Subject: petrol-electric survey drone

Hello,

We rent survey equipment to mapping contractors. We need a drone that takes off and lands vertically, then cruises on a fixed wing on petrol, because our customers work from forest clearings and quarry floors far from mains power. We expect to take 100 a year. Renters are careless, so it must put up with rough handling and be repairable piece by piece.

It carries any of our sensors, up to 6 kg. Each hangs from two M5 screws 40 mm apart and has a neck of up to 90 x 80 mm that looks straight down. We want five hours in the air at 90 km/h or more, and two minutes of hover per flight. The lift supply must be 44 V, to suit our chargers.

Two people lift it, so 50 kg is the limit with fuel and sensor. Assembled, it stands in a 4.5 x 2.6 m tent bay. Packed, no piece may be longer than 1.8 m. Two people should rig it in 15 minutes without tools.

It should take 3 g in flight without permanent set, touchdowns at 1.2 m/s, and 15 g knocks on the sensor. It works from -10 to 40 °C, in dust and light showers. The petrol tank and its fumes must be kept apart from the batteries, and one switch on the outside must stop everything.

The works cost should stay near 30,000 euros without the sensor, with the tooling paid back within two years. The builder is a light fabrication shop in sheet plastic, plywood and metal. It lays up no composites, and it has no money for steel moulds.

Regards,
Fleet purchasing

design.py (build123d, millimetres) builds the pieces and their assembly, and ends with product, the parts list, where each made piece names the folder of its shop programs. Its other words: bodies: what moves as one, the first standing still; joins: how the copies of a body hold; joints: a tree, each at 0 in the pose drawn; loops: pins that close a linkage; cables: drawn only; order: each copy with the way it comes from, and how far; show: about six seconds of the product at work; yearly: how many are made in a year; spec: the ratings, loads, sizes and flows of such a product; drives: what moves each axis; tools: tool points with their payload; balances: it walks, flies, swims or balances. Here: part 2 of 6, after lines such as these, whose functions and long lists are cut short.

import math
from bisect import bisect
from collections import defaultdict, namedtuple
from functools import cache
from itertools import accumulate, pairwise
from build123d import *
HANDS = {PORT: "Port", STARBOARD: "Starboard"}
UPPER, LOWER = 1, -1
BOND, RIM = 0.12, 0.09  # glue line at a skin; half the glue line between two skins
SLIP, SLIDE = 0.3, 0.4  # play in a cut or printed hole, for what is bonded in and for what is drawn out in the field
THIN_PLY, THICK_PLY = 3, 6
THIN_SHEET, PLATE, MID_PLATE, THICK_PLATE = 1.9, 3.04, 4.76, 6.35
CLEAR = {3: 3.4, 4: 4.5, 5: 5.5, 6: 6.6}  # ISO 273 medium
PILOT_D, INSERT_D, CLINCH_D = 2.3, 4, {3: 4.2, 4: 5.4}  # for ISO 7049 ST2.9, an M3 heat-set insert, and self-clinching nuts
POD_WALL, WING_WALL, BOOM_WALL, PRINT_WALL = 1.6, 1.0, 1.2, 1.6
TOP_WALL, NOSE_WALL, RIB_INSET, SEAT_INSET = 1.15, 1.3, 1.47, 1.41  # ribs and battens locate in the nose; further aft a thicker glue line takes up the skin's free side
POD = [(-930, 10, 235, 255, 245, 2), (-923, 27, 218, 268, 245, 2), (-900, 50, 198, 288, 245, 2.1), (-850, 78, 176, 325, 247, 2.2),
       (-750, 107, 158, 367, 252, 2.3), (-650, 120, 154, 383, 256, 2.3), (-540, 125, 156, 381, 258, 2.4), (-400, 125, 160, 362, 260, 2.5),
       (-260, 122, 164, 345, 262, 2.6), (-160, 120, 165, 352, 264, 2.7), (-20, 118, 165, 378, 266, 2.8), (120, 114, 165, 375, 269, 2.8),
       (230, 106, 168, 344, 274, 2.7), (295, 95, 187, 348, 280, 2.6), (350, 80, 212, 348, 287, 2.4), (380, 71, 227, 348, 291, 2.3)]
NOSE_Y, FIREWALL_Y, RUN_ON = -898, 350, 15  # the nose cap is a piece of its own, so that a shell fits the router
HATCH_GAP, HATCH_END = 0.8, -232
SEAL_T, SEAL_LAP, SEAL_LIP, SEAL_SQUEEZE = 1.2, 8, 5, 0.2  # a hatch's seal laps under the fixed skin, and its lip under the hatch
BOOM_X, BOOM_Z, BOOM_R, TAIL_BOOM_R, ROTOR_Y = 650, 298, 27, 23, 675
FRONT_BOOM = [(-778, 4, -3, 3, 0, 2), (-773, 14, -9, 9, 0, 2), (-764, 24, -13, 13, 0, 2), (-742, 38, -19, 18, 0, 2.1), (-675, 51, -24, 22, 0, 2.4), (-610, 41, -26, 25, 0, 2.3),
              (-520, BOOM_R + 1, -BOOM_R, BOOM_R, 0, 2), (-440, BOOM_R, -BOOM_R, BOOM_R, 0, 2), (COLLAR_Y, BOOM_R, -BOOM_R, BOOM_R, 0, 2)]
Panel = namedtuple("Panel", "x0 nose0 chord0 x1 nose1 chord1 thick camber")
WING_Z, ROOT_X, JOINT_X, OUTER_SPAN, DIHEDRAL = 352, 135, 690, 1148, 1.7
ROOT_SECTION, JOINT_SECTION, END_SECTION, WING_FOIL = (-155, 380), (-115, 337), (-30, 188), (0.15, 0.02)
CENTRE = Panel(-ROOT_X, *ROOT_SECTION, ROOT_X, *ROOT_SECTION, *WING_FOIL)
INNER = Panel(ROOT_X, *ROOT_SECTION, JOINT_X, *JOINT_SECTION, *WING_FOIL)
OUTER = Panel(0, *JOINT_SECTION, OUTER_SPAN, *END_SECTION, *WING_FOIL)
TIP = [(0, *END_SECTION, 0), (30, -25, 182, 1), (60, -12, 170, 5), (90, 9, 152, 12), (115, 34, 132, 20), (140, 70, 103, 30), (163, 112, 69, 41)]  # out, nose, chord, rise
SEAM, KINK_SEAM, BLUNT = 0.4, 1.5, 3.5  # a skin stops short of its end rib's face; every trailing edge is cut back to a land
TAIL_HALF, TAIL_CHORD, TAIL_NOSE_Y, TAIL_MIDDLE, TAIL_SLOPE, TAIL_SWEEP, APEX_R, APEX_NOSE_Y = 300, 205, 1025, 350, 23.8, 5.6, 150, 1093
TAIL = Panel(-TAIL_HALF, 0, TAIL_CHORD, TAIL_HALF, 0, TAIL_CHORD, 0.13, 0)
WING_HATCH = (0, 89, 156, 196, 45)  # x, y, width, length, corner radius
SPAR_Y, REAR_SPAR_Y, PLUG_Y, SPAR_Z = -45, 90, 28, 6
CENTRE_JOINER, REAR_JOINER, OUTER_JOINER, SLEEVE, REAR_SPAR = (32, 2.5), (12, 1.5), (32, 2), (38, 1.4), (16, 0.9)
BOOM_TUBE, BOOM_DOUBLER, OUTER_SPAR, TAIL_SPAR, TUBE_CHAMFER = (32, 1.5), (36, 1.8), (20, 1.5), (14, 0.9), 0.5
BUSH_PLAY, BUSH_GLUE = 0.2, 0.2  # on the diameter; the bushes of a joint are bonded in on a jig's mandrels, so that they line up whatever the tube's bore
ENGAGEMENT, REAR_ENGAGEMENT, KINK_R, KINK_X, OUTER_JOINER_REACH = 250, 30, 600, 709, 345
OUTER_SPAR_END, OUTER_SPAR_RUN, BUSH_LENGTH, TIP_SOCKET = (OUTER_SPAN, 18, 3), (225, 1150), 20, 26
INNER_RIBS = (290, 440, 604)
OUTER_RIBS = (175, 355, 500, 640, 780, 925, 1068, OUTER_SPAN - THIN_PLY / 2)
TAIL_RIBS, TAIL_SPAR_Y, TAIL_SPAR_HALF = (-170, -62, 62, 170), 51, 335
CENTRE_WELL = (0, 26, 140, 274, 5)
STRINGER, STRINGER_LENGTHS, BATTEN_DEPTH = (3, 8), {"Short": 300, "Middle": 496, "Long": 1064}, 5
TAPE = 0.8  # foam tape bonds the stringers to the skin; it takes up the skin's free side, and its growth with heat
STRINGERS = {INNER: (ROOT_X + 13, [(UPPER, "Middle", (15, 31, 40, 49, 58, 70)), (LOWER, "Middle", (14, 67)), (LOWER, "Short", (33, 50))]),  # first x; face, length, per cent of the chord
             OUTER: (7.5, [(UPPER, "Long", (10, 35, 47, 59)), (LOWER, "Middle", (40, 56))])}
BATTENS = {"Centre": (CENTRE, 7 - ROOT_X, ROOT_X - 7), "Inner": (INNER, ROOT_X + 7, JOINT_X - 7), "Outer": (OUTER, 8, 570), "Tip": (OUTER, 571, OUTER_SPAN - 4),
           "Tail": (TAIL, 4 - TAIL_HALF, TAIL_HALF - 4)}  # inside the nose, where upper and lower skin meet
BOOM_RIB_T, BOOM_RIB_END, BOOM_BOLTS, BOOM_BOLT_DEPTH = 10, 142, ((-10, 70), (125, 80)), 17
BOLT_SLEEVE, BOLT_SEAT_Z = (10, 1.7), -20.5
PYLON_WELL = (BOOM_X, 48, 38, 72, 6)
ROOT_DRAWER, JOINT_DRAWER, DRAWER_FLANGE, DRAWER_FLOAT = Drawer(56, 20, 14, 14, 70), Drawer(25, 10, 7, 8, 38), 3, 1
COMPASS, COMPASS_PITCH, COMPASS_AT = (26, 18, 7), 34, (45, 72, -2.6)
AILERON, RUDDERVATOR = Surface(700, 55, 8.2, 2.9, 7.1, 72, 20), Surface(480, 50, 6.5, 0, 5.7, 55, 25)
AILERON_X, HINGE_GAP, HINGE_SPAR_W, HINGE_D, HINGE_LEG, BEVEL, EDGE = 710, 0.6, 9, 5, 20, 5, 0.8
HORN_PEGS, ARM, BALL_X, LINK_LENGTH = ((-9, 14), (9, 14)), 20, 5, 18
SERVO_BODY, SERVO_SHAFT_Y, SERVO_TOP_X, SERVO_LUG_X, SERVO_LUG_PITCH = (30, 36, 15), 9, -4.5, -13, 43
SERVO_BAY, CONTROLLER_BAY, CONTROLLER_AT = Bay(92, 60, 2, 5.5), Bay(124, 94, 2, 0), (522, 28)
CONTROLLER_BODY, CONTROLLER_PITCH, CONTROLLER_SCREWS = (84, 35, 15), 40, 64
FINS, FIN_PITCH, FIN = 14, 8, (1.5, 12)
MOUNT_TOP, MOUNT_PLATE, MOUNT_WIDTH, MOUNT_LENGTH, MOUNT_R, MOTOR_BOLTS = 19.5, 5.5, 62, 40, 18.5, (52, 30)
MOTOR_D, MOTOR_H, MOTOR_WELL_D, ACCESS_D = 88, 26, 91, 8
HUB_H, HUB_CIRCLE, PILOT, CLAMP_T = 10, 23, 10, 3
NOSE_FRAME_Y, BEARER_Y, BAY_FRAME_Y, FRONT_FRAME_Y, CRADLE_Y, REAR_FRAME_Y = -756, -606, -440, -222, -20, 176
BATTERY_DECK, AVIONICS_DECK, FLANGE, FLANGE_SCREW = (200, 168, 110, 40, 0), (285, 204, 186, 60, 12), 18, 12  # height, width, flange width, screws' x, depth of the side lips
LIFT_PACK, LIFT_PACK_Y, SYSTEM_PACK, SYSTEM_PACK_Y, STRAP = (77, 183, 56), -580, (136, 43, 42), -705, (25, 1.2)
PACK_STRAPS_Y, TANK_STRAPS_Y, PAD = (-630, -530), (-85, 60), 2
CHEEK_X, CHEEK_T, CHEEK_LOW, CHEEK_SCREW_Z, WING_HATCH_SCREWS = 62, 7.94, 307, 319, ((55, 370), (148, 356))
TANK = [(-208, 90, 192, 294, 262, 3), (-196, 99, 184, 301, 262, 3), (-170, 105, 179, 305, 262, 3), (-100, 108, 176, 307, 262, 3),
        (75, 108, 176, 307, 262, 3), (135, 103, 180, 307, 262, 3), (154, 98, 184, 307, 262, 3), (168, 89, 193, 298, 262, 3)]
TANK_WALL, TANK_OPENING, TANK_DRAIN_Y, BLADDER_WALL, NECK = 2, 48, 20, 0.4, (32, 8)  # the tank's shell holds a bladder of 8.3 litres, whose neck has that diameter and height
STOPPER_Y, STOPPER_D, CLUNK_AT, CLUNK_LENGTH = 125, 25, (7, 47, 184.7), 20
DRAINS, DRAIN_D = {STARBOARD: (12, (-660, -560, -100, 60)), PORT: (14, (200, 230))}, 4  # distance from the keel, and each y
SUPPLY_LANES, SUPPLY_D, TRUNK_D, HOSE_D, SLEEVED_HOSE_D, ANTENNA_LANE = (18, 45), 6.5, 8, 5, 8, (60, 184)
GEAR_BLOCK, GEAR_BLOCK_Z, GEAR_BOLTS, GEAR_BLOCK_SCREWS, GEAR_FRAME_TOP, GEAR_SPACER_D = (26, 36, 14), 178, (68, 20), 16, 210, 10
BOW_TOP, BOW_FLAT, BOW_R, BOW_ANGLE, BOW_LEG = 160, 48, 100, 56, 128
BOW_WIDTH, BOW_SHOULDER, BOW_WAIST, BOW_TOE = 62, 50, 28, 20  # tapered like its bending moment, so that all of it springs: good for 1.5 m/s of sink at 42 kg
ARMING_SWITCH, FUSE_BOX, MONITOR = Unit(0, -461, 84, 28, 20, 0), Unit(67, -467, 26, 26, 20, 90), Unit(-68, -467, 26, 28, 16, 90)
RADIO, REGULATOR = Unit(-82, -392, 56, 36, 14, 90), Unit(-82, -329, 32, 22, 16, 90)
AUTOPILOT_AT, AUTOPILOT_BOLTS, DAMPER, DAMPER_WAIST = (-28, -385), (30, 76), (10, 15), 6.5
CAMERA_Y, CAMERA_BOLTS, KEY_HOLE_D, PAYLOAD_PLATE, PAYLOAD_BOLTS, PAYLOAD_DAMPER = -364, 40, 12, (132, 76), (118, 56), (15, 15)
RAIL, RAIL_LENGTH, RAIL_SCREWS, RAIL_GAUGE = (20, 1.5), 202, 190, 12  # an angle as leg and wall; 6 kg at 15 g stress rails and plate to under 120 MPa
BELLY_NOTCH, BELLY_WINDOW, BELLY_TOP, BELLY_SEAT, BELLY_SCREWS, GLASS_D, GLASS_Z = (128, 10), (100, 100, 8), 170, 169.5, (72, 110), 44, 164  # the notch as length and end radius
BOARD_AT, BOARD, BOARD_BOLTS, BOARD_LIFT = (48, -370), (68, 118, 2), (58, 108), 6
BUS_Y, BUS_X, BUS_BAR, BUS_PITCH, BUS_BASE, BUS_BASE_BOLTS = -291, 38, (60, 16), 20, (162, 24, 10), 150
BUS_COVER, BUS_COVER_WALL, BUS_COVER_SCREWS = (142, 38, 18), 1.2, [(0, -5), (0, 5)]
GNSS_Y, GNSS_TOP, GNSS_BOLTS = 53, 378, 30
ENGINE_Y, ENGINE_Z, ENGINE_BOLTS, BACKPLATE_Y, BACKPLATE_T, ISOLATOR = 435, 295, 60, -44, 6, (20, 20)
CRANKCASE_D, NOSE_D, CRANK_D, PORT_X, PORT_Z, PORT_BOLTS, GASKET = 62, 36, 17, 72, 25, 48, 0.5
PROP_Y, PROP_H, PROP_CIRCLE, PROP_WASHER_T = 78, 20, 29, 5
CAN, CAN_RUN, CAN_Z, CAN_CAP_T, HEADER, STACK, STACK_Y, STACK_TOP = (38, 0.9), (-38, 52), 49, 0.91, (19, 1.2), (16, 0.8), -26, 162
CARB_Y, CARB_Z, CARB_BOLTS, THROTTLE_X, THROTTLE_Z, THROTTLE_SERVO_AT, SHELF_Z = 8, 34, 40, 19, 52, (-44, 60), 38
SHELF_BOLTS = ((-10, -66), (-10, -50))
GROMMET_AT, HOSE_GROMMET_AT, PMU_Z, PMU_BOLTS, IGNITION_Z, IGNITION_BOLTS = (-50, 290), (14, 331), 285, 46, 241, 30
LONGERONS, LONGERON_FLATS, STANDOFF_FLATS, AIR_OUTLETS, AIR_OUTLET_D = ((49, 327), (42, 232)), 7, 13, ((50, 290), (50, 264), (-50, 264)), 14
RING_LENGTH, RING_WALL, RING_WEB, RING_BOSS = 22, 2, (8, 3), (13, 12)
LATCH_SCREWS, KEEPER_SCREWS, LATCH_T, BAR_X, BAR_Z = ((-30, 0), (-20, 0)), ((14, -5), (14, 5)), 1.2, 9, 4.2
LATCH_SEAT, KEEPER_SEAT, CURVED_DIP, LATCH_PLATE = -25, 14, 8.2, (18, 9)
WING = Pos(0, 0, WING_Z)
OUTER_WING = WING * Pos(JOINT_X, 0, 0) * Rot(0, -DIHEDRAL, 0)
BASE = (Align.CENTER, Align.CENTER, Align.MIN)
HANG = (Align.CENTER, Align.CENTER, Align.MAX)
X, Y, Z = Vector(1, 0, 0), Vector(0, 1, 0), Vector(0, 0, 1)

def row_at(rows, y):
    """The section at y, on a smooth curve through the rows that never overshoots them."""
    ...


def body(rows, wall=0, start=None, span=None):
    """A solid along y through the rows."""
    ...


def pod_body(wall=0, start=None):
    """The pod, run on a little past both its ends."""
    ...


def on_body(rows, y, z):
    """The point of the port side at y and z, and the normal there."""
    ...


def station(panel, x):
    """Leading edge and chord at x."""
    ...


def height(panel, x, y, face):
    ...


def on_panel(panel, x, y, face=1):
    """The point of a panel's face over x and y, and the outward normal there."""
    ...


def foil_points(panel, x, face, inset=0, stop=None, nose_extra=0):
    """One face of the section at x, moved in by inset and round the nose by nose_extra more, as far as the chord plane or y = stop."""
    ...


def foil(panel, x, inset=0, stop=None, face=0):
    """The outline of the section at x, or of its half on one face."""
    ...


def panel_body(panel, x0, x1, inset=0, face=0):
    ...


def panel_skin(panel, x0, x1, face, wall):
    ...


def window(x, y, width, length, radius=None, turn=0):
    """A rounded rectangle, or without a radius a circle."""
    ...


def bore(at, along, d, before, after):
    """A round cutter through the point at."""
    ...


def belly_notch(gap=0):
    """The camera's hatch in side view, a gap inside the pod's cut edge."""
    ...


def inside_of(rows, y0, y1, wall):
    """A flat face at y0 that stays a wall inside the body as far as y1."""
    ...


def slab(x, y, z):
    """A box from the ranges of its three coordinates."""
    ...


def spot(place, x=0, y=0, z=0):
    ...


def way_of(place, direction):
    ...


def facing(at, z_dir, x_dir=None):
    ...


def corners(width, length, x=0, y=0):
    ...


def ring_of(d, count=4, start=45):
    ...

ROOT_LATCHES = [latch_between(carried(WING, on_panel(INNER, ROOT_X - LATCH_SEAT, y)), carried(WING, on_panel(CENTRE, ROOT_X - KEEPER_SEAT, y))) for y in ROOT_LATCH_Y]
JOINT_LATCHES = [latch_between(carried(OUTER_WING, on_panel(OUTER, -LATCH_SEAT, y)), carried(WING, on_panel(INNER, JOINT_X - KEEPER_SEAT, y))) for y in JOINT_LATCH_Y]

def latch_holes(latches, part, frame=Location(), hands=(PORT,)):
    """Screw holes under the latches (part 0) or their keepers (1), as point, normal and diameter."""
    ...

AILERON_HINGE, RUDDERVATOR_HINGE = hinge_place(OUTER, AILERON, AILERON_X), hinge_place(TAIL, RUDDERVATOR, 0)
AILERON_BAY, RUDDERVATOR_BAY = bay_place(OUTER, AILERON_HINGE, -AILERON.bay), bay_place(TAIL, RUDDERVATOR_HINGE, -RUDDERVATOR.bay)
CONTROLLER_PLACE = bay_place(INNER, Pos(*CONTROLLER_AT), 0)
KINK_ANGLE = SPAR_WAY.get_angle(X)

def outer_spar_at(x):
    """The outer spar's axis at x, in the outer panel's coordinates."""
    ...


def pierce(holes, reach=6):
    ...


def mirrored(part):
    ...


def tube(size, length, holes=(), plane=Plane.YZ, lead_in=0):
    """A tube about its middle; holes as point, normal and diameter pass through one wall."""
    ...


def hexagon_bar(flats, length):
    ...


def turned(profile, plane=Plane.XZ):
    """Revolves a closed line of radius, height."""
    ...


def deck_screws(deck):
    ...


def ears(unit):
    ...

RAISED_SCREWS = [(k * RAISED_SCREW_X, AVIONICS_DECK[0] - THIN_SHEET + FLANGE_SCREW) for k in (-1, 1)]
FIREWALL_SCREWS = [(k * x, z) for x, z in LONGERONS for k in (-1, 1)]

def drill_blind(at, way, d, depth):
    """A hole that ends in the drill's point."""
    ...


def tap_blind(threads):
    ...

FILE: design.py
TANK_TOP = Vector(0, STOPPER_Y, row_at(TANK, STOPPER_Y)[3])
STOPPER_AT = TANK_TOP + Z * NECK[1]
TANK_HOLES = [(TANK_TOP, Z, TANK_OPENING), (Vector(0, TANK_DRAIN_Y, row_at(TANK, TANK_DRAIN_Y)[2]), -Z, DRAIN_D)]


def tank_body(wall=0):
    return body(TANK, wall, span=(TANK[0][0] + wall, TANK[-1][0] - wall))


def make_fuel_tank():
    """The shell that carries the bladder; it stays in the pod, holds no petrol itself, and shows a leak at its drain."""
    with BuildPart() as tank:
        add(tank_body())
        add(tank_body(TANK_WALL), mode=Mode.SUBTRACT)
        pierce(TANK_HOLES)
    return tank.part


BATTERY_RUN, AVIONICS_RUN = (NOSE_FRAME_Y + THICK_PLY, BAY_FRAME_Y), (BAY_FRAME_Y + THICK_PLY, FRONT_FRAME_Y)
BATTERY_NUTS = [(p.X, p.Y) for unit in (ARMING_SWITCH, FUSE_BOX, MONITOR) for p in ears(unit)]
AVIONICS_NUTS = [*((p.X, p.Y) for unit in (RADIO, REGULATOR) for p in ears(unit)), *corners(*AUTOPILOT_BOLTS, *AUTOPILOT_AT),
                 *corners(*BOARD_BOLTS, *BOARD_AT), *((k * BUS_BASE_BOLTS / 2, BUS_Y) for k in (-1, 1))]
RAIL_Y, CAMERA_SCREWS = sum(AVIONICS_RUN) / 2, [(0, k * CAMERA_BOLTS / 2) for k in (-1, 1)]
RAIL_ENDS, DAMPER_SCREWS = corners(PAYLOAD_BOLTS[0], RAIL_SCREWS, y=RAIL_Y), corners(*PAYLOAD_BOLTS, y=CAMERA_Y)
STRAP_SLOT, SLOT_OUT = (3, STRAP[0] + 0.5), 1.4  # a strap pulls against its slots' inner edges
BATTERY_WINDOWS = [*((k * (LIFT_PACK[0] + SLOT_OUT), y, *STRAP_SLOT, 0.4) for y in PACK_STRAPS_Y for k in (-1, 1)),
                   *((0, SYSTEM_PACK_Y + k * (SYSTEM_PACK[1] / 2 + SLOT_OUT), *STRAP_SLOT, 0.4, 90) for k in (-1, 1)),
                   *((k * 36, y, 56, 52, 10) for y in (-640, -578, -518) for k in (-1, 1)), *((k * 45, SYSTEM_PACK_Y - 3, 44, 52, 10) for k in (-1, 1))]
SUPPLY_WINDOW, CAMERA_WINDOW = (0, -247, 98, 28, 6), (-26, -321, 26, 26)
AVIONICS_WINDOWS = [SUPPLY_WINDOW, CAMERA_WINDOW, (*AUTOPILOT_AT, 32, 58, 10), (31, -370, 32, 90, 10), *((*at, CLEAR[4], CLEAR[4]) for at in RAIL_ENDS + DAMPER_SCREWS),
                    *((x, CAMERA_Y + y, KEY_HOLE_D, KEY_HOLE_D) for x, y in CAMERA_SCREWS)]


def channel(plane, run, top, depth, length, raised=False):
    """Sheet that is bent down at both ends of its run, or if raised up at the far one."""
    near, far, middle = run[0] + THIN_SHEET / 2, run[1] - THIN_SHEET / 2, top - THIN_SHEET / 2
    with BuildPart() as piece:
        with BuildSketch(plane):
            with BuildLine() as line:
                FilletPolyline((near, top - depth), (near, middle), (far, middle), (far, top - THIN_SHEET + depth if raised else top - depth), radius=1.5 * THIN_SHEET)
            trace(line.wire(), THIN_SHEET)
        extrude(amount=length / 2, both=True)
    return piece.part


def deck_length(run):
    return run[1] - run[0] - 4 * THIN_SHEET - 3


def flange_holes(deck, run, raised):
    """Point, way inward and diameter: for clinch nuts, or in a raised rear flange for the screws at the points raised."""
    ends = ((deck_screws(deck), run[0], Y, CLINCH_D[4]), (raised or deck_screws(deck), run[1], -Y, CLEAR[4] if raised else CLINCH_D[4]))
    return [(Vector(x, y, z), way, d) for points, y, way, d in ends for x, z in points]


def tray(deck, run, windows, nuts, raised=()):
    """A deck with a flange at each end, and with side lips if nothing bears it between them."""
    top, width, flange_width, _, lip = deck
    with BuildPart() as piece:
        add(channel(Plane.YZ, run, top, FLANGE, flange_width, bool(raised)))
        if lip:
            add(channel(Plane.XZ.offset(-sum(run) / 2), (-width / 2, width / 2), top, lip, deck_length(run)))
        else:
            extrude(Pos(0, 0, top) * window(0, sum(run) / 2, width, deck_length(run), 6), -THIN_SHEET)
        with BuildSketch(Plane.XY.offset(top)):
            for w in windows:
                add(window(*w))
            with Locations(*nuts):
                Circle(CLINCH_D[3] / 2)
        extrude(amount=-THIN_SHEET, mode=Mode.SUBTRACT)
        pierce(flange_holes(deck, run, raised), 3)
    return piece.part


def make_battery_tray():
    return tray(BATTERY_DECK, BATTERY_RUN, BATTERY_WINDOWS, BATTERY_NUTS)


def make_avionics_tray():
    return tray(AVIONICS_DECK, AVIONICS_RUN, AVIONICS_WINDOWS, AVIONICS_NUTS, RAISED_SCREWS)


def flat_plate(outline, thick, windows=(), holes=(), size=3):
    with BuildPart() as plate:
        with BuildSketch():
            add(window(0, 0, *outline))
            for w in windows:
                add(window(*w), mode=Mode.SUBTRACT)
            for at in holes:
                add(window(*at, size, size), mode=Mode.SUBTRACT)
        extrude(amount=thick)
    return plate.part


def make_lift_battery_pad():
    return flat_plate((2 * LIFT_PACK[0] - 4, LIFT_PACK[1], 4), PAD)


def make_system_battery_pad():
    return flat_plate((SYSTEM_PACK[0], SYSTEM_PACK[1] - 4, 4), PAD)


RAIL_TOP = AVIONICS_DECK[0] - THIN_SHEET
CAMERA_TOP = RAIL_TOP - RAIL[1] - PAYLOAD_DAMPER[1] - MID_PLATE
RAIL_HOLES = [(Vector(RAIL_GAUGE, k * y, 0), -Z, CLEAR[4]) for y in (RAIL_SCREWS / 2, *(y - RAIL_Y for _, y in DAMPER_SCREWS[:2])) for k in (-1, 1)]


def make_payload_rail():
    """Takes the payload's dampers to the tray's two ends; drilled alike from both ends, it fits either side."""
    leg, wall = RAIL
    with BuildPart() as rail:
        with BuildSketch(Plane.XZ):
            Polygon((0, 0), (leg, 0), (leg, wall), (wall, wall), (wall, leg), (0, leg), align=None)
        extrude(amount=RAIL_LENGTH / 2, both=True)
        pierce(RAIL_HOLES, 3)
    return rail.part


def make_payload_plate():
    """Stays on its dampers; a sensor is drawn up against it by two screws, which a key reaches through the deck."""
    windows = [*((k * 36, 0, 28, 34, 6) for k in (-1, 1)), *((*at, CLEAR[5], CLEAR[5]) for at in CAMERA_SCREWS)]
    return flat_plate((*PAYLOAD_PLATE, 7), MID_PLATE, windows, corners(*PAYLOAD_BOLTS), CLEAR[4])


BELLY_BOSSES = [Vector(x, y, BELLY_SEAT) for x, y in corners(*BELLY_SCREWS, y=CAMERA_Y)]


def belly_zone(length, top):
    return slab((-100, 100), (CAMERA_Y - length / 2, CAMERA_Y + length / 2), (150, top))


def belly_plan(length, z):
    """As wide as the pod is at the height z, so that no edge runs out to a feather."""
    sides = [on_body(POD, CAMERA_Y + k * length / 2, z)[0] for k in (-1, 1)]
    with BuildSketch() as plan:
        Polygon(*((p.X, p.Y) for p in sides), *((-p.X, p.Y) for p in sides[::-1]), align=None)
    return plan.sketch


def make_belly_frame():
    with BuildPart() as frame:
        extrude(belly_plan(BELLY_NOTCH[0] + 10, BELLY_TOP + 1), BELLY_TOP + 5.5, dir=Z)  # its front end just clears the bay frame
        add(pod_body(POD_WALL + BOND), mode=Mode.INTERSECT)
        add(belly_zone(BELLY_NOTCH[0], BELLY_SEAT), mode=Mode.SUBTRACT)
        add([bore(at, Z, 9, 0, 8) for at in BELLY_BOSSES])
        extrude(window(0, CAMERA_Y, *BELLY_WINDOW), 200, mode=Mode.SUBTRACT)
        pierce([(at, Z, INSERT_D) for at in BELLY_BOSSES], 9)
    return frame.part


def make_belly_cover():
    with BuildPart() as cover:
        extrude(belly_plan(BELLY_NOTCH[0], BELLY_SEAT - 1.5), BELLY_SEAT, dir=Z)
        extrude(belly_notch(HATCH_GAP), 100, both=True, mode=Mode.INTERSECT)
        add(pod_body(PRINT_WALL) & belly_zone(BELLY_NOTCH[0] - 2 * BELLY_NOTCH[1], BELLY_TOP), mode=Mode.SUBTRACT)
        add([*(bore(at, -Z, 10, 0, 15) for at in BELLY_BOSSES), bore((0, CAMERA_Y, GLASS_Z), Z, GLASS_D + 5, 10, 2)])
        add(pod_body(), mode=Mode.INTERSECT)
        add(bore((0, CAMERA_Y, GLASS_Z), Z, GLASS_D + SLIP, 0, 5), mode=Mode.SUBTRACT)
        pierce([(Vector(0, CAMERA_Y, GLASS_Z), Z, GLASS_D - 4), *((at, Z, CLEAR[3]) for at in BELLY_BOSSES)])
        add([bore(at - Z * 3, -Z, 6.6, 0, 10) for at in BELLY_BOSSES], mode=Mode.SUBTRACT)
    return cover.part


BUS_LUGS = [(k * BUS_PITCH, 0) for k in (-1, 0, 1)]
BUS_SCREWS = [(k * BUS_PITCH / 2, 0) for k in (-1, 1)]


def make_bus_bar():
    return flat_plate((*BUS_BAR, 2), THICK_PLATE, [(*at, CLEAR[3], CLEAR[3]) for at in BUS_SCREWS], BUS_LUGS, 5)


def make_bus_base():
    with BuildPart() as base:
        extrude(window(0, 0, *BUS_BASE[:2], 4), BUS_BASE[2])
        with Locations((0, 0, BUS_BASE[2])):
            Box(8, BUS_BASE[1] - 3, BUS_COVER[2], align=BASE)  # keeps the poles apart
            with Locations(*((x, y, BUS_COVER[2]) for x, y in BUS_COVER_SCREWS)):
                Cylinder(PILOT_D / 2, 9, align=HANG, mode=Mode.SUBTRACT)
            with GridLocations(2 * BUS_X, 0, 2, 1):
                with Locations(*BUS_LUGS):
                    Cylinder(3, 2, align=HANG, mode=Mode.SUBTRACT)
                with Locations(*BUS_SCREWS):
                    Cylinder(PILOT_D / 2, 8, align=HANG, mode=Mode.SUBTRACT)
            with GridLocations(BUS_BASE_BOLTS, 0, 2, 1):
                Hole(CLEAR[3] / 2)
    return base.part


def make_bus_cover():
    """A hood over the bars and lugs, open aft for their leads."""
    (width, length, high), wall, front = BUS_COVER, BUS_COVER_WALL, -BUS_BASE[1] / 2
    with BuildPart() as cover:
        extrude(window(0, front + length / 2, width, length, 2), high + wall)
        add(slab((wall - width / 2, width / 2 - wall), (front + wall, front + length), (0, high)), mode=Mode.SUBTRACT)
        pierce([(Vector(x, y, high), Z, CLEAR[3]) for x, y in BUS_COVER_SCREWS])
    return cover.part


def make_power_board():
    return flat_plate((*BOARD[:2], 3), BOARD[2], holes=corners(*BOARD_BOLTS), size=3.2)


def make_latch_plate():
    return flat_plate((*LATCH_PLATE, 3), MID_PLATE, holes=[(x - LATCH_SEAT, y) for x, y in LATCH_SCREWS])


# Landing gear

def gear_block_threads():
    """Start, way, size and length: two for the bow, and two that take a screw from each frame."""
    return [*((Vector(0, k * GEAR_BOLTS[1] / 2, 0), Z, 5, GEAR_BLOCK[2]) for k in (-1, 1)),
            *((Vector(k * GEAR_BLOCK_SCREWS / 2, -GEAR_BLOCK[1] / 2, GEAR_BLOCK[2] / 2), Y, 4, GEAR_BLOCK[1]) for k in (-1, 1))]


def make_gear_block():
    with BuildPart() as block:
        Box(*GEAR_BLOCK, align=BASE)
        add([bore(at, way, size, 0, length) for at, way, size, length in gear_block_threads()], mode=Mode.SUBTRACT)
    return block.part


def spacer_profile(d, hole, length):
    return [(hole / 2, 0), (d / 2 - 0.4, 0), (d / 2, 0.4), (d / 2, length - 0.4), (d / 2 - 0.4, length), (hole / 2, length)]


GEAR_SPACER = (GEAR_SPACER_D, CLEAR[5], GEAR_BLOCK_Z - BOW_TOP)


def make_gear_spacer():
    return turned(spacer_profile(*GEAR_SPACER))


def bow_bend(share):
    """On the bow's upper face, that share of the way round its bend."""
    return Pos(BOW_FLAT, 0, -BOW_R) * Rot(0, share * BOW_ANGLE, 0) * Pos(0, 0, BOW_R)


BOW_KNEE = bow_bend(1)  # where the straight leg begins
BOW_END = Pos(0, 0, BOW_TOP) * BOW_KNEE * Pos(BOW_LEG, 0, -THICK_PLATE / 2)


def make_gear_bow():
    side = [(0, BOW_WIDTH / 2), (GEAR_BOLTS[0] / 2, BOW_WIDTH / 2), (BOW_FLAT, BOW_SHOULDER / 2)]
    with BuildPart() as bow:
        for share in (k / 6 for k in range(7)):
            with BuildSketch(bow_bend(share) * Plane.YZ.location):
                Rectangle(BOW_SHOULDER + share * (BOW_WAIST - BOW_SHOULDER), THICK_PLATE, align=(Align.CENTER, Align.MAX))
        loft()
        with BuildSketch():
            Polygon(*((x, -y) for x, y in side), *side[::-1], align=None)
        extrude(amount=-THICK_PLATE)
        with BuildSketch(BOW_KNEE):
            Polygon((0, -BOW_WAIST / 2), (BOW_LEG, -BOW_TOE / 2), (BOW_LEG, BOW_TOE / 2), (0, BOW_WAIST / 2), align=None)
        extrude(amount=-THICK_PLATE)
        mirror(about=Plane.YZ)
        with Locations(*corners(*GEAR_BOLTS)):
            Hole(CLEAR[5] / 2, 10)
    return bow.part


SHOE_DEPTH, SHOE_LIP, SHOE_WIDTH = 26, 2.5, 28  # a rubber shoe grips the ground and cushions the touchdown


def make_gear_foot():
    heel, lip = BOW_END.position.Z, THICK_PLATE / 2 + SHOE_LIP
    socket = [(0, (BOW_TOE + SLIP) / 2), (-BOW_LEG, (BOW_WAIST + SLIP) / 2)]
    with BuildPart() as foot:
        with BuildSketch(Plane.XZ):
            with BuildLine():
                Polyline((0, heel), (-SHOE_DEPTH, lip), (-SHOE_DEPTH, -lip), (0, -heel))
                ThreePointArc((0, -heel), (heel, 0), (0, heel))
            make_face()
        extrude(amount=SHOE_WIDTH / 2, both=True)
        fillet([edge for side in foot.faces().filter_by(Axis.Y) for edge in side.edges()], 1)
        with BuildSketch():
            Polygon(*socket, *((x, -y) for x, y in socket[::-1]), align=None)
        extrude(amount=(THICK_PLATE + SLIP) / 2, both=True, mode=Mode.SUBTRACT)
    return foot.part


# Firewall and what the engine needs

ENGINE_SCREWS = corners(ENGINE_BOLTS, ENGINE_BOLTS, y=ENGINE_Z)
PMU_SCREWS = [(0, PMU_Z + k * PMU_BOLTS / 2) for k in (-1, 1)]
IGNITION_SCREWS = [(k * IGNITION_BOLTS / 2, IGNITION_Z) for k in (-1, 1)]
GROMMET, HOSE_GROMMET = (14, 20), (SLEEVED_HOSE_D, 11)  # bore, hole
RING_END = FIREWALL_Y - PLATE
LONGERON_LENGTH = RING_END - REAR_FRAME_Y - THICK_PLY
STANDOFF_LENGTH = ENGINE_Y + BACKPLATE_Y - ISOLATOR[1] - FIREWALL_Y


def across_pod(points, y, d):
    return [(Vector(x, y, z), Y, d) for x, z in points]


def longeron_place(x, z):
    return facing((x, RING_END, z), -Y, X)


def longeron_threads():
    return [(Vector(), Z, 4, 13), (Vector(0, 0, LONGERON_LENGTH), -Z, 4, 13)]


def make_longeron():
    """Carries the firewall's thrust and moment to the rear wing frame."""
    with BuildPart() as longeron:
        add(hexagon_bar(LONGERON_FLATS, LONGERON_LENGTH))
        tap_blind(longeron_threads())
    return longeron.part


def make_firewall_ring():
    """A sleeve that follows the pod's taper, and is bonded inside both shells and round the longerons."""
    (rim, web), (boss_d, boss_length) = RING_WEB, RING_BOSS
    bosses = [bore((x, RING_END, z), -Y, boss_d, 1, boss_length) for x, z in FIREWALL_SCREWS]
    with BuildPart() as ring:
        add(pod_body(POD_WALL + BOND) & slab((-100, 100), (RING_END - RING_LENGTH, RING_END), (150, 400)))
        room = pod_body(POD_WALL + BOND + RING_WALL) & slab((-100, 100), (RING_END - RING_LENGTH - 1, RING_END - web), (150, 400))
        opening = Solid.extrude(inside_of(POD, RING_END - web, RING_END, POD_WALL + rim), Y * web)
        add([room.cut(*bosses), opening.cut(*bosses), bore((HOSE_GROMMET_AT[0], RING_END, HOSE_GROMMET_AT[1]), -Y, 17, 1, web)], mode=Mode.SUBTRACT)
        add([longeron_place(*at) * hexagon_bar(LONGERON_FLATS + SLIP, RING_LENGTH) for at in FIREWALL_SCREWS], mode=Mode.SUBTRACT)
    return ring.part


def make_firewall():
    with BuildPart() as wall:
        extrude(inside_of(POD, FIREWALL_Y - PLATE, FIREWALL_Y, POD_WALL + 0.6), PLATE, dir=Y)
        for points, d in ((FIREWALL_SCREWS + PMU_SCREWS + IGNITION_SCREWS, CLEAR[4]), (ENGINE_SCREWS, CLEAR[5]), ([GROMMET_AT], GROMMET[1]),
                          ([HOSE_GROMMET_AT], HOSE_GROMMET[1]), (AIR_OUTLETS, AIR_OUTLET_D)):
            pierce(across_pod(points, FIREWALL_Y, d))
    return wall.part


def make_engine_standoff():
    with BuildPart() as standoff:
        add(hexagon_bar(STANDOFF_FLATS, STANDOFF_LENGTH))
        Hole(5 / 2)
    return standoff.part


CAN_LENGTH, CAN_MIDDLE = CAN_RUN[1] - CAN_RUN[0], sum(CAN_RUN) / 2
CAN_HOLES = [(Vector(0, -CAN_MIDDLE, -CAN[0] / 2), -Z, 19.05), (Vector(0, STACK_Y - CAN_MIDDLE, CAN[0] / 2), Z, 16.27)]  # 3/4 and 41/64 inch drills
HEADER_RUN, STACK_RUN = (PORT_Z + GASKET + 0.5, CAN_Z - 13), (CAN_Z + 14, STACK_TOP)


def make_muffler_can():
    return tube(CAN, CAN_LENGTH, CAN_HOLES, Plane.XZ)


def make_muffler_cap():
    return flat_plate((CAN[0] - 1, CAN[0] - 1), CAN_CAP_T)


def make_exhaust_header():
    return tube(HEADER, HEADER_RUN[1] - HEADER_RUN[0], plane=Plane.XY)


def make_exhaust_stack():
    return tube(STACK, STACK_RUN[1] - STACK_RUN[0], plane=Plane.XY)


def port_flange(thick, hole):
    return flat_plate((PORT_BOLTS + 13, 27, 8), thick, [(0, 0, hole, hole)], [(k * PORT_BOLTS / 2, 0) for k in (-1, 1)], CLEAR[4])


def make_exhaust_flange():
    return port_flange(PLATE, HEADER[0] + SLIP)


BRACKET_X, BRACKET_Y = THROTTLE_X + SERVO_LUG_X, THROTTLE_SERVO_AT[0] - SERVO_SHAFT_Y
BRACKET_FOOT, BRACKET_TOP, BRACKET_WIDTH = -16, THROTTLE_SERVO_AT[1] + 13, 56
BRACKET_WINDOW = (SERVO_BODY[1] + 0.5, SERVO_BODY[2] + 0.5)
BRACKET_HOLES = [Vector(BRACKET_X, BRACKET_Y + k * SERVO_LUG_PITCH / 2, THROTTLE_SERVO_AT[1]) for k in (-1, 1)]


def make_throttle_bracket():
    with BuildPart() as bracket:
        with BuildSketch(Plane.XZ.offset(-BRACKET_Y)):
            with BuildLine() as line:
                FilletPolyline((BRACKET_FOOT, SHELF_Z + PLATE / 2), (BRACKET_X - PLATE / 2, SHELF_Z + PLATE / 2),
                               (BRACKET_X - PLATE / 2, BRACKET_TOP), radius=1.5 * PLATE)
            trace(line.wire(), PLATE)
        extrude(amount=BRACKET_WIDTH / 2, both=True)
        with Locations((BRACKET_X, BRACKET_Y, THROTTLE_SERVO_AT[1])):
            Box(10, *BRACKET_WINDOW, mode=Mode.SUBTRACT)
        pierce([*((p, X, 3) for p in BRACKET_HOLES), *((Vector(x, y, SHELF_Z), Z, CLEAR[4]) for x, y in SHELF_BOLTS)])
    return bracket.part


PROP_WASHER, ROTOR_CLAMP = (42, PILOT + 0.2, PROP_WASHER_T), (33, PILOT + 0.2, CLAMP_T)


def clamp_plate(d, hole, thick, circle, size):
    with BuildPart() as plate:
        add(turned(spacer_profile(d, hole, thick)))
        with Locations(*ring_of(circle)):
            Cylinder(CLEAR[size] / 2, thick, align=BASE, mode=Mode.SUBTRACT)
    return plate.part


def make_propeller_washer():
    return clamp_plate(*PROP_WASHER, PROP_CIRCLE, 5)


def make_rotor_clamp():
    return clamp_plate(*ROTOR_CLAMP, HUB_CIRCLE, 4)


# Wing and tail skins

Skin = namedtuple("Skin", "panel x0 x1 face wall windows holes")


def place_turn(place):
    along = way_of(place, X)
    return math.degrees(math.atan2(along.Y, along.X))


def bay_window(place, bay, play=0):
    return (place.position.X, place.position.Y, bay.width + 4 - 2 * play, bay.length + 4 - 2 * play, bay.radius + 2 - play, place_turn(place))


def surface_notch(hinge, surface):
    middle = spot(hinge, 0, 40 - HINGE_GAP)
    return (middle.X, middle.Y, surface.length + 4, 80, 2, place_turn(hinge))


AILERON_NOTCH, RUDDERVATOR_NOTCH = surface_notch(AILERON_HINGE, AILERON), surface_notch(RUDDERVATOR_HINGE, RUDDERVATOR)
BOOM_BOLT_HOLES = [(on_panel(INNER, BOOM_X, y, LOWER)[0], -Z, BOLT_SLEEVE[0] + 1) for y, _ in BOOM_BOLTS]
CENTRE_UPPER = Skin(CENTRE, SEAM - ROOT_X, ROOT_X - SEAM, UPPER, TOP_WALL, [WING_HATCH], latch_holes(ROOT_LATCHES, 1, WING, HANDS))
CENTRE_LOWER = Skin(CENTRE, SEAM - ROOT_X, ROOT_X - SEAM, LOWER, WING_WALL, [CENTRE_WELL], [])
INNER_UPPER = Skin(INNER, ROOT_X + SEAM, JOINT_X - SEAM, UPPER, TOP_WALL, [], latch_holes(ROOT_LATCHES, 0, WING) + latch_holes(JOINT_LATCHES, 1, WING))
INNER_LOWER = Skin(INNER, ROOT_X + SEAM, JOINT_X - SEAM, LOWER, WING_WALL, [bay_window(CONTROLLER_PLACE, CONTROLLER_BAY), PYLON_WELL], BOOM_BOLT_HOLES)
OUTER_UPPER = Skin(OUTER, KINK_SEAM, OUTER_SPAN - 0.2, UPPER, TOP_WALL, [AILERON_NOTCH], latch_holes(JOINT_LATCHES, 0, OUTER_WING))

OUTER_LOWER = Skin(OUTER, KINK_SEAM, OUTER_SPAN - 0.2, LOWER, WING_WALL, [AILERON_NOTCH, bay_window(AILERON_BAY, SERVO_BAY)], [])
TAIL_UPPER = Skin(TAIL, 0.2 - TAIL_HALF, TAIL_HALF - 0.2, UPPER, WING_WALL, [RUDDERVATOR_NOTCH], [])
TAIL_LOWER = Skin(TAIL, 0.2 - TAIL_HALF, TAIL_HALF - 0.2, LOWER, WING_WALL, [RUDDERVATOR_NOTCH, bay_window(RUDDERVATOR_BAY, SERVO_BAY)], [])


def wing_skin(skin):
    with BuildPart() as piece:
        add(panel_skin(*skin[:5]))
        for w in skin.windows:
            extrude(window(*w), 60, both=True, mode=Mode.SUBTRACT)
        pierce(skin.holes)
    return piece.part


def make_centre_upper_skin():
    return wing_skin(CENTRE_UPPER)


def make_centre_lower_skin():
    return wing_skin(CENTRE_LOWER)


def make_tail_upper_skin():
    return wing_skin(TAIL_UPPER)


def make_tail_lower_skin():
    return wing_skin(TAIL_LOWER)


@cache
def make_port_inner_upper_skin():
    return wing_skin(INNER_UPPER)


def make_starboard_inner_upper_skin():
    return mirrored(make_port_inner_upper_skin())


@cache
def make_port_inner_lower_skin():
    return wing_skin(INNER_LOWER)


def make_starboard_inner_lower_skin():
    return mirrored(make_port_inner_lower_skin())


@cache
def make_port_outer_upper_skin():
    return wing_skin(OUTER_UPPER)


def make_starboard_outer_upper_skin():
    return mirrored(make_port_outer_upper_skin())


@cache
def make_port_outer_lower_skin():
    return wing_skin(OUTER_LOWER)


def make_starboard_outer_lower_skin():
    return mirrored(make_port_outer_lower_skin())


def make_wing_hatch():
    x, y, width, length, radius = WING_HATCH
    with BuildPart() as hatch:
        add(WING * panel_body(CENTRE, -width, width, face=UPPER))
        extrude(window(x, y, width - 2 * HATCH_GAP, length - 2 * HATCH_GAP, radius - HATCH_GAP), 500, mode=Mode.INTERSECT)
        room = WING * panel_body(CENTRE, -width, width, PRINT_WALL)
        seats = [Vector(k * CHEEK_X, y, z) for y, z in WING_HATCH_SCREWS for k in (-1, 1)]
        add(room.cut(*(bore(p, Z, 11, 0, 30) for p in seats), bore((0, GNSS_Y, GNSS_TOP), Z, 46, 0, 30)), mode=Mode.SUBTRACT)
        for p in (*(p + Z * 6 for p in seats), *(Vector(k * GNSS_BOLTS / 2, GNSS_Y, GNSS_TOP + 2.5) for k in (-1, 1))):
            add([bore(p, Z, CLEAR[3], 8, 0), bore(p, Z, 6.6, 0, 30)], mode=Mode.SUBTRACT)
    return hatch.part


def make_wing_hatch_seal():
    x, y, width, length, radius = WING_HATCH
    top = PRINT_WALL - SEAL_SQUEEZE - 0.1
    with BuildPart() as seal:
        add(WING * panel_body(CENTRE, -width, width, top))
        extrude(Pos(0, 0, WING_Z) * window(x, y, width + 2 * SEAL_LAP, length + 2 * SEAL_LAP, radius + SEAL_LAP), 50, mode=Mode.INTERSECT)
        add(WING * panel_body(CENTRE, -width, width, top + SEAL_T), mode=Mode.SUBTRACT)
        extrude(window(x, y, width - 2 * SEAL_LIP, length - 2 * SEAL_LIP, radius - SEAL_LIP), 500, mode=Mode.SUBTRACT)
    return seal.part


# Ribs and spars

Stringer = namedtuple("Stringer", "kind face place reach")


@cache
def stringers(panel):
    """Each lies a tape's thickness inside its skin, along a line of constant chord; its place has x along it and z outward."""
    def lay(face, kind, share):
        ends = [on_panel(panel, x, station(panel, x)[0] + share * station(panel, x)[1], face) for x in (first, first + STRINGER_LENGTHS[kind])]
        start, end = (at - normal * ((TOP_WALL if face == UPPER else WING_WALL) + BOND + TAPE) for at, normal in ends)
        return Stringer(kind, face, facing(start, ends[0][1], end - start) * Pos(STRINGER_LENGTHS[kind] / 2, 0, 0), end.X)
    first, rows = STRINGERS.get(panel, (0, []))
    return [lay(face, kind, share / 100) for face, kind, shares in rows for share in shares]


def make_stringer(kind):
    with BuildPart() as strip:
        Box(STRINGER_LENGTHS[kind], *STRINGER, align=HANG)
    return strip.part


def make_stringer_tape(kind):
    with BuildPart() as tape:
        Box(STRINGER_LENGTHS[kind], STRINGER[0], TAPE, align=BASE)
    return tape.part


def batten_section(name):
    """The inside of the nose at the batten's thin end; further inboard the glue line is thicker."""
    panel, _, x = BATTENS[name]
    nose = station(panel, x)[0]
    upper, lower = ([(p.Y - nose, p.Z) for p in foil_points(panel, x, face, SEAT_INSET, nose + RIB_INSET + BATTEN_DEPTH)[4::5]] for face in (UPPER, LOWER))
    return [*lower, *upper[::-1]]


def batten_line(name):
    panel, *run = BATTENS[name]
    return Edge.make_line(*((x, station(panel, x)[0], 0) for x in run))


def batten_place(name):
    return facing(batten_line(name) @ 0.5, Z, batten_line(name) % 0)


def make_nose_batten(name):
    with BuildPart() as batten:
        with BuildSketch(Plane.YZ):
            Polygon(*batten_section(name), align=None)
        extrude(amount=batten_line(name).length / 2, both=True)
    return batten.part


def behind_batten(panel, x):
    return station(panel, x)[0] + RIB_INSET + BATTEN_DEPTH + 0.05


def rib(panel, x, thick, stop, cuts, runs=(), rise=0, end=False):
    """Cut to the section at its outboard face, with windows and holes, and lightened along each run of y; all but an end rib give way to the nose batten and the stringers."""
    notches = [(spot(s.place, (x - s.place.position.X) / way_of(s.place, X).X), way_of(s.place, Z)) for s in stringers(panel) if not end and x < s.reach]
    with BuildPart() as piece:
        extrude(Pos(-x, 0, rise) * Face(foil(panel, x + thick / 2, SEAT_INSET, stop)), thick, dir=-X)
        with BuildSketch(Plane.YZ):
            add([window(*cut) for cut in cuts])
            for y0, y1 in runs:
                notched = {face: any(y0 - 6 < at.Y < y1 + 6 and out.Z * face > 0 for at, out in notches) for face in (UPPER, LOWER)}
                high, low = (face * (min(face * height(panel, x, y, face) for y in (y0, y1)) - 5 - STRINGER[1] * notched[face]) for face in (UPPER, LOWER))
                add(window((y0 + y1) / 2, (high + low) / 2, y1 - y0, high - low, min(high - low, y1 - y0) * 0.4))
            for at, out in notches:
                add(window(at.Y, at.Z, STRINGER[0] + 1.5 * SLIP, 2 * STRINGER[1] + SLIP, 0.1, -math.degrees(math.atan2(out.Y, out.Z))))
            if not end:
                with Locations((behind_batten(panel, x + thick / 2), 0)):
                    Rectangle(20, 40, align=(Align.MAX, Align.CENTER))
        extrude(amount=thick, both=True, mode=Mode.SUBTRACT)
    return piece.part


def spar_holes(tubes=(SLEEVE, REAR_SPAR)):
    return [(y, SPAR_Z, size[0] + SLIP, size[0] + SLIP) for y, size in zip((SPAR_Y, REAR_SPAR_Y), tubes)]


def drawer_screws(drawer):
    return [(k * drawer.pitch / 2, 0) for k in (-1, 1)]


def drawer_flange(drawer, grow=0):
    return drawer.pitch + 9 + 2 * grow, drawer.height + 2 + 2 * grow, 3 + grow


def end_rib(panel, x, drawer, tubes=(SLEEVE, REAR_SPAR), rise=0):
    """Ends a panel; its window passes the connector's flange."""
    return rib(panel, x, THICK_PLY, sum(station(panel, x)) - 18, [*spar_holes(tubes), (PLUG_Y, SPAR_Z, *drawer_flange(drawer, DRAWER_FLOAT))], rise=rise, end=True)


def drawer_seat(drawer):
    """Bonded behind an end rib's window, it takes the connector's screws."""
    width, high, radius = drawer_flange(drawer)
    opening = (0, 0, drawer.width + 2 * DRAWER_FLOAT, drawer.height + 2 * DRAWER_FLOAT, 2)
    return flat_plate((width + 16, high + 12, radius), THICK_PLY, [opening], drawer_screws(drawer), INSERT_D)


def make_root_connector_seat():
    return drawer_seat(ROOT_DRAWER)


def make_joint_connector_seat():
    return drawer_seat(JOINT_DRAWER)


def make_centre_rib():
    return end_rib(CENTRE, 0, ROOT_DRAWER, (CENTRE_JOINER, REAR_JOINER))


def make_inner_root_rib():
    return end_rib(INNER, ROOT_X + THICK_PLY / 2, ROOT_DRAWER)


def make_inner_end_rib():
    return end_rib(INNER, JOINT_X - THICK_PLY / 2, JOINT_DRAWER)


def make_outer_root_rib():
    return end_rib(OUTER, THICK_PLY / 2, JOINT_DRAWER, (OUTER_JOINER, REAR_JOINER), THICK_PLY * math.tan(math.radians(DIHEDRAL)))


def make_inner_rib(n):
    x = INNER_RIBS[n]
    return rib(INNER, x, THIN_PLY, sum(station(INNER, x)) - 22, spar_holes(), [(SPAR_Y + 28, REAR_SPAR_Y - 18)])


def carries_hinge_spar(x):
    return abs(x - AILERON_X) < AILERON.length / 2


def make_outer_rib(n):
    x, last = OUTER_RIBS[n], n == len(OUTER_RIBS) - 1
    spar, (nose, chord) = outer_spar_at(x), station(OUTER, x)
    d = (OUTER_JOINER if x < KINK_X - JOINT_X + OUTER_JOINER_REACH else OUTER_SPAR)[0] + 1.5 * SLIP
    stop = nose + chord - (AILERON.chord + HINGE_GAP + HINGE_SPAR_W + BOND if carries_hinge_spar(x) else 16)
    return rib(OUTER, x, THIN_PLY, stop, [(spar.Y, spar.Z, d, d)], [(spar.Y + d / 2 + 6, nose + (0.62 if last else 0.52) * chord)], end=last)


TAIL_RIB_CUTS = ([(TAIL_SPAR_Y, 0, TAIL_SPAR[0] + SLIP, TAIL_SPAR[0] + SLIP)], [(TAIL_SPAR_Y + 18, TAIL_SPAR_Y + 70)])


def make_tail_rib():
    return rib(TAIL, 0, THIN_PLY, TAIL_CHORD - RUDDERVATOR.chord - HINGE_GAP - HINGE_SPAR_W - 0.1, *TAIL_RIB_CUTS)


def make_tail_end_rib():
    return rib(TAIL, 0, THIN_PLY, TAIL_CHORD - 18, *TAIL_RIB_CUTS, end=True)


def sleeve_seat(y):
    """The height of the flat in the boom rib that a bolt's sleeve bears on."""
    return round(height(INNER, BOOM_X + BOOM_RIB_T / 2, y + 5, LOWER) + RIB_INSET + 0.3, 1)


def boom_rib_threads():
    return [(Vector(0, y, sleeve_seat(y)), Z, 6, BOOM_BOLT_DEPTH) for y, _ in BOOM_BOLTS]


def boom_rib_blank():
    x = BOOM_X + BOOM_RIB_T / 2
    with BuildPart() as piece:
        extrude(Pos(-BOOM_X, 0, 0) * Face(foil(INNER, x, SEAT_INSET, BOOM_RIB_END)), BOOM_RIB_T, dir=-X)
        split(bisect_by=Plane.XZ.offset(-behind_batten(INNER, x)), keep=Keep.BOTTOM)
        with BuildSketch(Plane.YZ):
            for y, size in ((SPAR_Y, SLEEVE), (REAR_SPAR_Y, REAR_SPAR)):
                add(window(y, SPAR_Z, size[0] + 0.2, size[0] + 0.2))
            add([window(37, SPAR_Z, 76, 32, 10), window(-85, 3, 26, 18, 8), *(window(y, sleeve_seat(y) - 10, 20, 20, 5) for y, _ in BOOM_BOLTS)])
        extrude(amount=BOOM_RIB_T, both=True, mode=Mode.SUBTRACT)
    return piece.part


def make_boom_rib():
    with BuildPart() as piece:
        add(boom_rib_blank())
        tap_blind(boom_rib_threads())
    return piece.part


def make_centre_joiner():
    return tube(CENTRE_JOINER, 2 * (ROOT_X + ENGAGEMENT), lead_in=TUBE_CHAMFER)


def make_rear_joiner():
    return tube(REAR_JOINER, 2 * (ROOT_X + REAR_ENGAGEMENT), lead_in=TUBE_CHAMFER)


def make_inner_spar():
    return tube(SLEEVE, JOINT_X - ROOT_X - 2 * SEAM)


def make_inner_rear_spar():
    return tube(REAR_SPAR, JOINT_X - ROOT_X - 2 * SEAM)


def make_outer_spar():
    return tube(OUTER_SPAR, OUTER_SPAR_RUN[1] - OUTER_SPAR_RUN[0])


def make_tail_spar():
    return tube(TAIL_SPAR, 2 * TAIL_SPAR_HALF)


JOINER_START = Vector(JOINT_X - ENGAGEMENT - KINK_X, 0, 0)


def make_outer_joiner():
    way = way_of(Rot(0, -KINK_ANGLE, 0), X)
    with BuildPart() as joiner:
        with BuildLine() as path:
            FilletPolyline(JOINER_START, (0, 0, 0), way * OUTER_JOINER_REACH, radius=KINK_R)
        with BuildSketch(Plane.YZ.offset(JOINER_START.X)):
            Circle(OUTER_JOINER[0] / 2)
            Circle(OUTER_JOINER[0] / 2 - OUTER_JOINER[1], mode=Mode.SUBTRACT)
        sweep(path=path.wire())
        chamfer([end.outer_wire().edge() for end in joiner.faces().filter_by(GeomType.PLANE)], TUBE_CHAMFER)
    return joiner.part


SPAR_BUSH, PIN_R = (OUTER_JOINER[0] - 2 * OUTER_JOINER[1] - 0.15, OUTER_SPAR[0] + 0.15, BUSH_LENGTH), REAR_JOINER[0] / 2
PIN_SHANK_R = (REAR_SPAR[0] - 2 * REAR_SPAR[1] - BUSH_GLUE) / 2
REAR_PIN = [(0, -30), (PIN_SHANK_R - 0.5, -30), (PIN_SHANK_R, -29.5), (PIN_SHANK_R, -SEAM), (PIN_R, -SEAM), (PIN_R, 12), (PIN_R - 2, 18), (0, 18)]


def bush_profile(sleeve, joiner):
    """Lines a sleeve for its joiner to slide in; the mouth at z = 0 has a lead-in."""
    outer, inner = (sleeve[0] - 2 * sleeve[1] - BUSH_GLUE) / 2, (joiner[0] + BUSH_PLAY) / 2
    return [(outer - 0.4, 0), (inner, -2), (inner, -BUSH_LENGTH), (outer, -BUSH_LENGTH), (outer, 0)]


JOINER_BUSH, REAR_BUSH = bush_profile(SLEEVE, CENTRE_JOINER), bush_profile(REAR_SPAR, REAR_JOINER)


def make_joiner_bush():
    return turned(JOINER_BUSH)


def make_rear_bush():
    return turned(REAR_BUSH)


def make_spar_bush():
    return turned(spacer_profile(*SPAR_BUSH))


def make_rear_pin():
    return turned(REAR_PIN)


def tip_loft(rows, inset, cut_back):
    return Solid.make_loft([Pos(OUTER_SPAN + out, 0, rise) * foil(Panel(0, nose, chord, 1, nose, chord, *WING_FOIL), 0, inset, nose + chord - cut_back)
                            for out, nose, chord, rise in rows])


COMPASS_PLACE = Pos(OUTER_SPAN, 0, 0) * Pos(*COMPASS_AT) * Rot(4.5, -7.5, 90)  # flush under each tip, as far from the lift current as it can be
COMPASS_SCREWS, COMPASS_FLANGE = [(k * COMPASS_PITCH / 2, 0) for k in (-1, 1)], (COMPASS_PITCH + 8, COMPASS[1] + 4, 2)


@cache
def make_port_wing_tip():
    spar = outer_spar_at(OUTER_SPAN)
    way = spar - outer_spar_at(0)
    with BuildPart() as tip:
        add(tip_loft(TIP, 0, BLUNT))
        room = tip_loft([(out, nose + out / 50, chord - out / 50, rise) for out, nose, chord, rise in TIP], 1.3, 18) & slab((OUTER_SPAN + 2, OUTER_SPAN + TIP[-2][0]), (-100, 250), (-50, 80))
        add(room - slab((OUTER_SPAN, OUTER_SPAN + TIP_SOCKET + 3), (-100, spar.Y + 15), (-50, 80)) - COMPASS_PLACE * slab((-23, 23), (-13, 13), (-10, 9)), mode=Mode.SUBTRACT)
        for (width, length, _), levels in ((COMPASS_FLANGE, (-10, COMPASS_FLANGE[2])), (COMPASS, (0, 10))):
            add(COMPASS_PLACE * slab((-width / 2 - SLIP, width / 2 + SLIP), (-length / 2 - SLIP, length / 2 + SLIP), levels), mode=Mode.SUBTRACT)
        add([COMPASS_PLACE * bore((0, 0, 5.5), Y, 5, 0, 15), *(COMPASS_PLACE * bore(at, Z, PILOT_D, 0, 10) for at in COMPASS_SCREWS)], mode=Mode.SUBTRACT)
        add(bore(spar, way, OUTER_SPAR[0] + SLIP, 2, TIP_SOCKET), mode=Mode.SUBTRACT)
        pierce([(Vector(OUTER_SPAN, spar.Y + y, spar.Z), X, 12) for y in (30, 55)])  # the powder's way out
    return tip.part


def make_starboard_wing_tip():
    return mirrored(make_port_wing_tip())


# Control surfaces and their bays

def hinge_stations(surface):
    return [k * (surface.length / 2 - 50) for k in (-1, 0, 1)]


def surface_section(surface):
    return [(HINGE_GAP, 0), (HINGE_GAP + BEVEL, -surface.shoulder), (surface.chord, -surface.drop - EDGE), (surface.chord, EDGE - surface.drop), (HINGE_GAP + BEVEL, surface.shoulder)]


def control_surface(surface):
    with BuildPart() as piece:
        with BuildSketch(Plane.YZ):
            Polygon(*surface_section(surface), align=None)
        extrude(amount=surface.length / 2, both=True)
        for x in hinge_stations(surface):
            drill_blind((x, 0, 0), Y, HINGE_D, HINGE_LEG + 1)
        for x, y in HORN_PEGS:
            drill_blind((x, y, -surface.shoulder), Z, 4, surface.shoulder + 1)
    return piece.part


def hinge_spar(surface):
    with BuildPart() as piece:
        with Locations((0, -HINGE_GAP - HINGE_SPAR_W / 2)):
            Box(surface.length, HINGE_SPAR_W, 2 * surface.spar)
        pierce([(Vector(x, 0, 0), Y, HINGE_D) for x in hinge_stations(surface)], 12)
    return piece.part


def horn(surface):
    _, (y0, z0), (y1, z1), _, _ = surface_section(surface)
    under = lambda y: z0 + (z1 - z0) * (y - y0) / (y1 - y0) - 0.1
    with BuildPart() as piece:
        with BuildSketch(Plane.YZ):
            Polygon((7, under(7)), (7, under(7) - 2), (24, under(24) - 2), (24, under(24)), align=None)
        extrude(amount=13, both=True)
        with BuildSketch(Plane.YZ):
            Polygon((7, under(7) - 1), (-3, 3 - ARM), (2, -4 - ARM), (23, under(23) - 1), align=None)
            add(window(0, -ARM, 9.4, 9.4))
            add(window(0, -ARM, 3.2, 3.2), mode=Mode.SUBTRACT)
        extrude(amount=1.5, both=True)
        for x, y in HORN_PEGS:
            add(bore((x, y, under(y)), Z, 3.8, 1, 6))
    return piece.part


def make_aileron():
    return control_surface(AILERON)


def make_ruddervator():
    return control_surface(RUDDERVATOR)


def make_aileron_spar():
    return hinge_spar(AILERON)


def make_ruddervator_spar():
    return hinge_spar(RUDDERVATOR)


def make_aileron_horn():
    return horn(AILERON)


def make_ruddervator_horn():
    return horn(RUDDERVATOR)


def bay_screws(bay):
    return corners(bay.width - 10, bay.length - 16)


def bay_frame(panel, place, bay):
    """Bonded inside the lower skin, with a lip in its window; the cover lies in the rebate."""
    x = place.position.X
    with BuildPart() as frame:
        extrude(window(0, 0, bay.width + 14, bay.length + 14, 10), 6)
        for at in bay_screws(bay):
            extrude(window(*at, 8, 8), 10)
        add(place.inverse() * panel_body(panel, x - 100, x + 100, RIB_INSET), mode=Mode.INTERSECT)
        lip = Solid.extrude(window(*bay_window(place, bay, BOND)).face(), -Z * 40) & panel_body(panel, x - 100, x + 100, BOND)
        add(place.inverse() * lip & slab((-100, 100), (-100, 100), (-5, 5)))
        extrude(Pos(0, 0, bay.cover) * window(0, 0, bay.width + 1.2, bay.length + 1.2, bay.radius + 0.5), -5, mode=Mode.SUBTRACT)
        extrude(window(0, 0, bay.width - 19, bay.length - 7, 2), 12, both=True, mode=Mode.SUBTRACT)
        pierce([(Vector(*at), Z, PILOT_D) for at in bay_screws(bay)], 12)
    return frame.part


@cache
def make_port_servo_frame():
    return bay_frame(OUTER, AILERON_BAY, SERVO_BAY)


def make_starboard_servo_frame():
    return mirrored(make_port_servo_frame())


def make_tail_servo_frame():
    return bay_frame(TAIL, RUDDERVATOR_BAY, SERVO_BAY)


@cache
def make_port_controller_frame():
    return bay_frame(INNER, CONTROLLER_PLACE, CONTROLLER_BAY)


def make_starboard_controller_frame():
    return mirrored(make_port_controller_frame())


SERVO_IN_BAY = Pos(0, SERVO_SHAFT_Y, SERVO_BAY.cover + SERVO_BODY[2] / 2)
SERVO_LUGS = [Vector(SERVO_LUG_X, k * SERVO_LUG_PITCH / 2 - SERVO_SHAFT_Y, 0) for k in (-1, 1)]


def make_servo_cover():
    with BuildPart() as cover:
        add(flat_plate((SERVO_BAY.width, SERVO_BAY.length, SERVO_BAY.radius), SERVO_BAY.cover, [(0, SERVO_SHAFT_Y, 5, 22, 2)], bay_screws(SERVO_BAY), CLEAR[3]))
        for lug in (spot(SERVO_IN_BAY, *p) for p in SERVO_LUGS):
            with Locations((lug.X - 5, lug.Y * 1.015, SERVO_BAY.cover)):
                Box(10, 7, 12, align=BASE)
            pierce([(lug, X, PILOT_D)], 11)
    return cover.part


def heat_sink_section():
    """An extruded profile, whose fins stand in the air under the wing."""
    half, (thick, high) = CONTROLLER_BAY.width / 2, FIN
    fins = [((k - (FINS - 1) / 2) * FIN_PITCH + side * thick / 2, z) for k in range(FINS) for side, z in ((-1, 0), (-1, -high), (1, -high), (1, 0))]
    return [(-half, 0), *fins, (half, 0), (half, CONTROLLER_BAY.cover), (-half, CONTROLLER_BAY.cover)]


CONTROLLER_PLATE_HOLES = bay_screws(CONTROLLER_BAY) + corners(CONTROLLER_SCREWS, CONTROLLER_PITCH)


def make_controller_plate():
    with BuildPart() as plate:
        with BuildSketch(Plane.XZ):
            Polygon(*heat_sink_section(), align=None)
        extrude(amount=CONTROLLER_BAY.length / 2, both=True)
        pierce([(Vector(*at), Z, CLEAR[3]) for at in CONTROLLER_PLATE_HOLES])
    return plate.part


# Booms, in their own coordinates: the axis is y

def boom_shell_cuts(rows, face):
    """The motor's well in the upper shell, and in the lower access to its screws and to the front plug's."""
    y, plug = (-ROTOR_Y, [(0, PLUG_SCREW_Y, PLUG_ACCESS_D, PLUG_ACCESS_D)]) if rows is FRONT_BOOM else (ROTOR_Y, [])
    return [(0, y, MOTOR_WELL_D, MOTOR_WELL_D)] if face == UPPER else [*((*at, ACCESS_D, ACCESS_D) for at in corners(*MOTOR_BOLTS, y=y)), *plug]
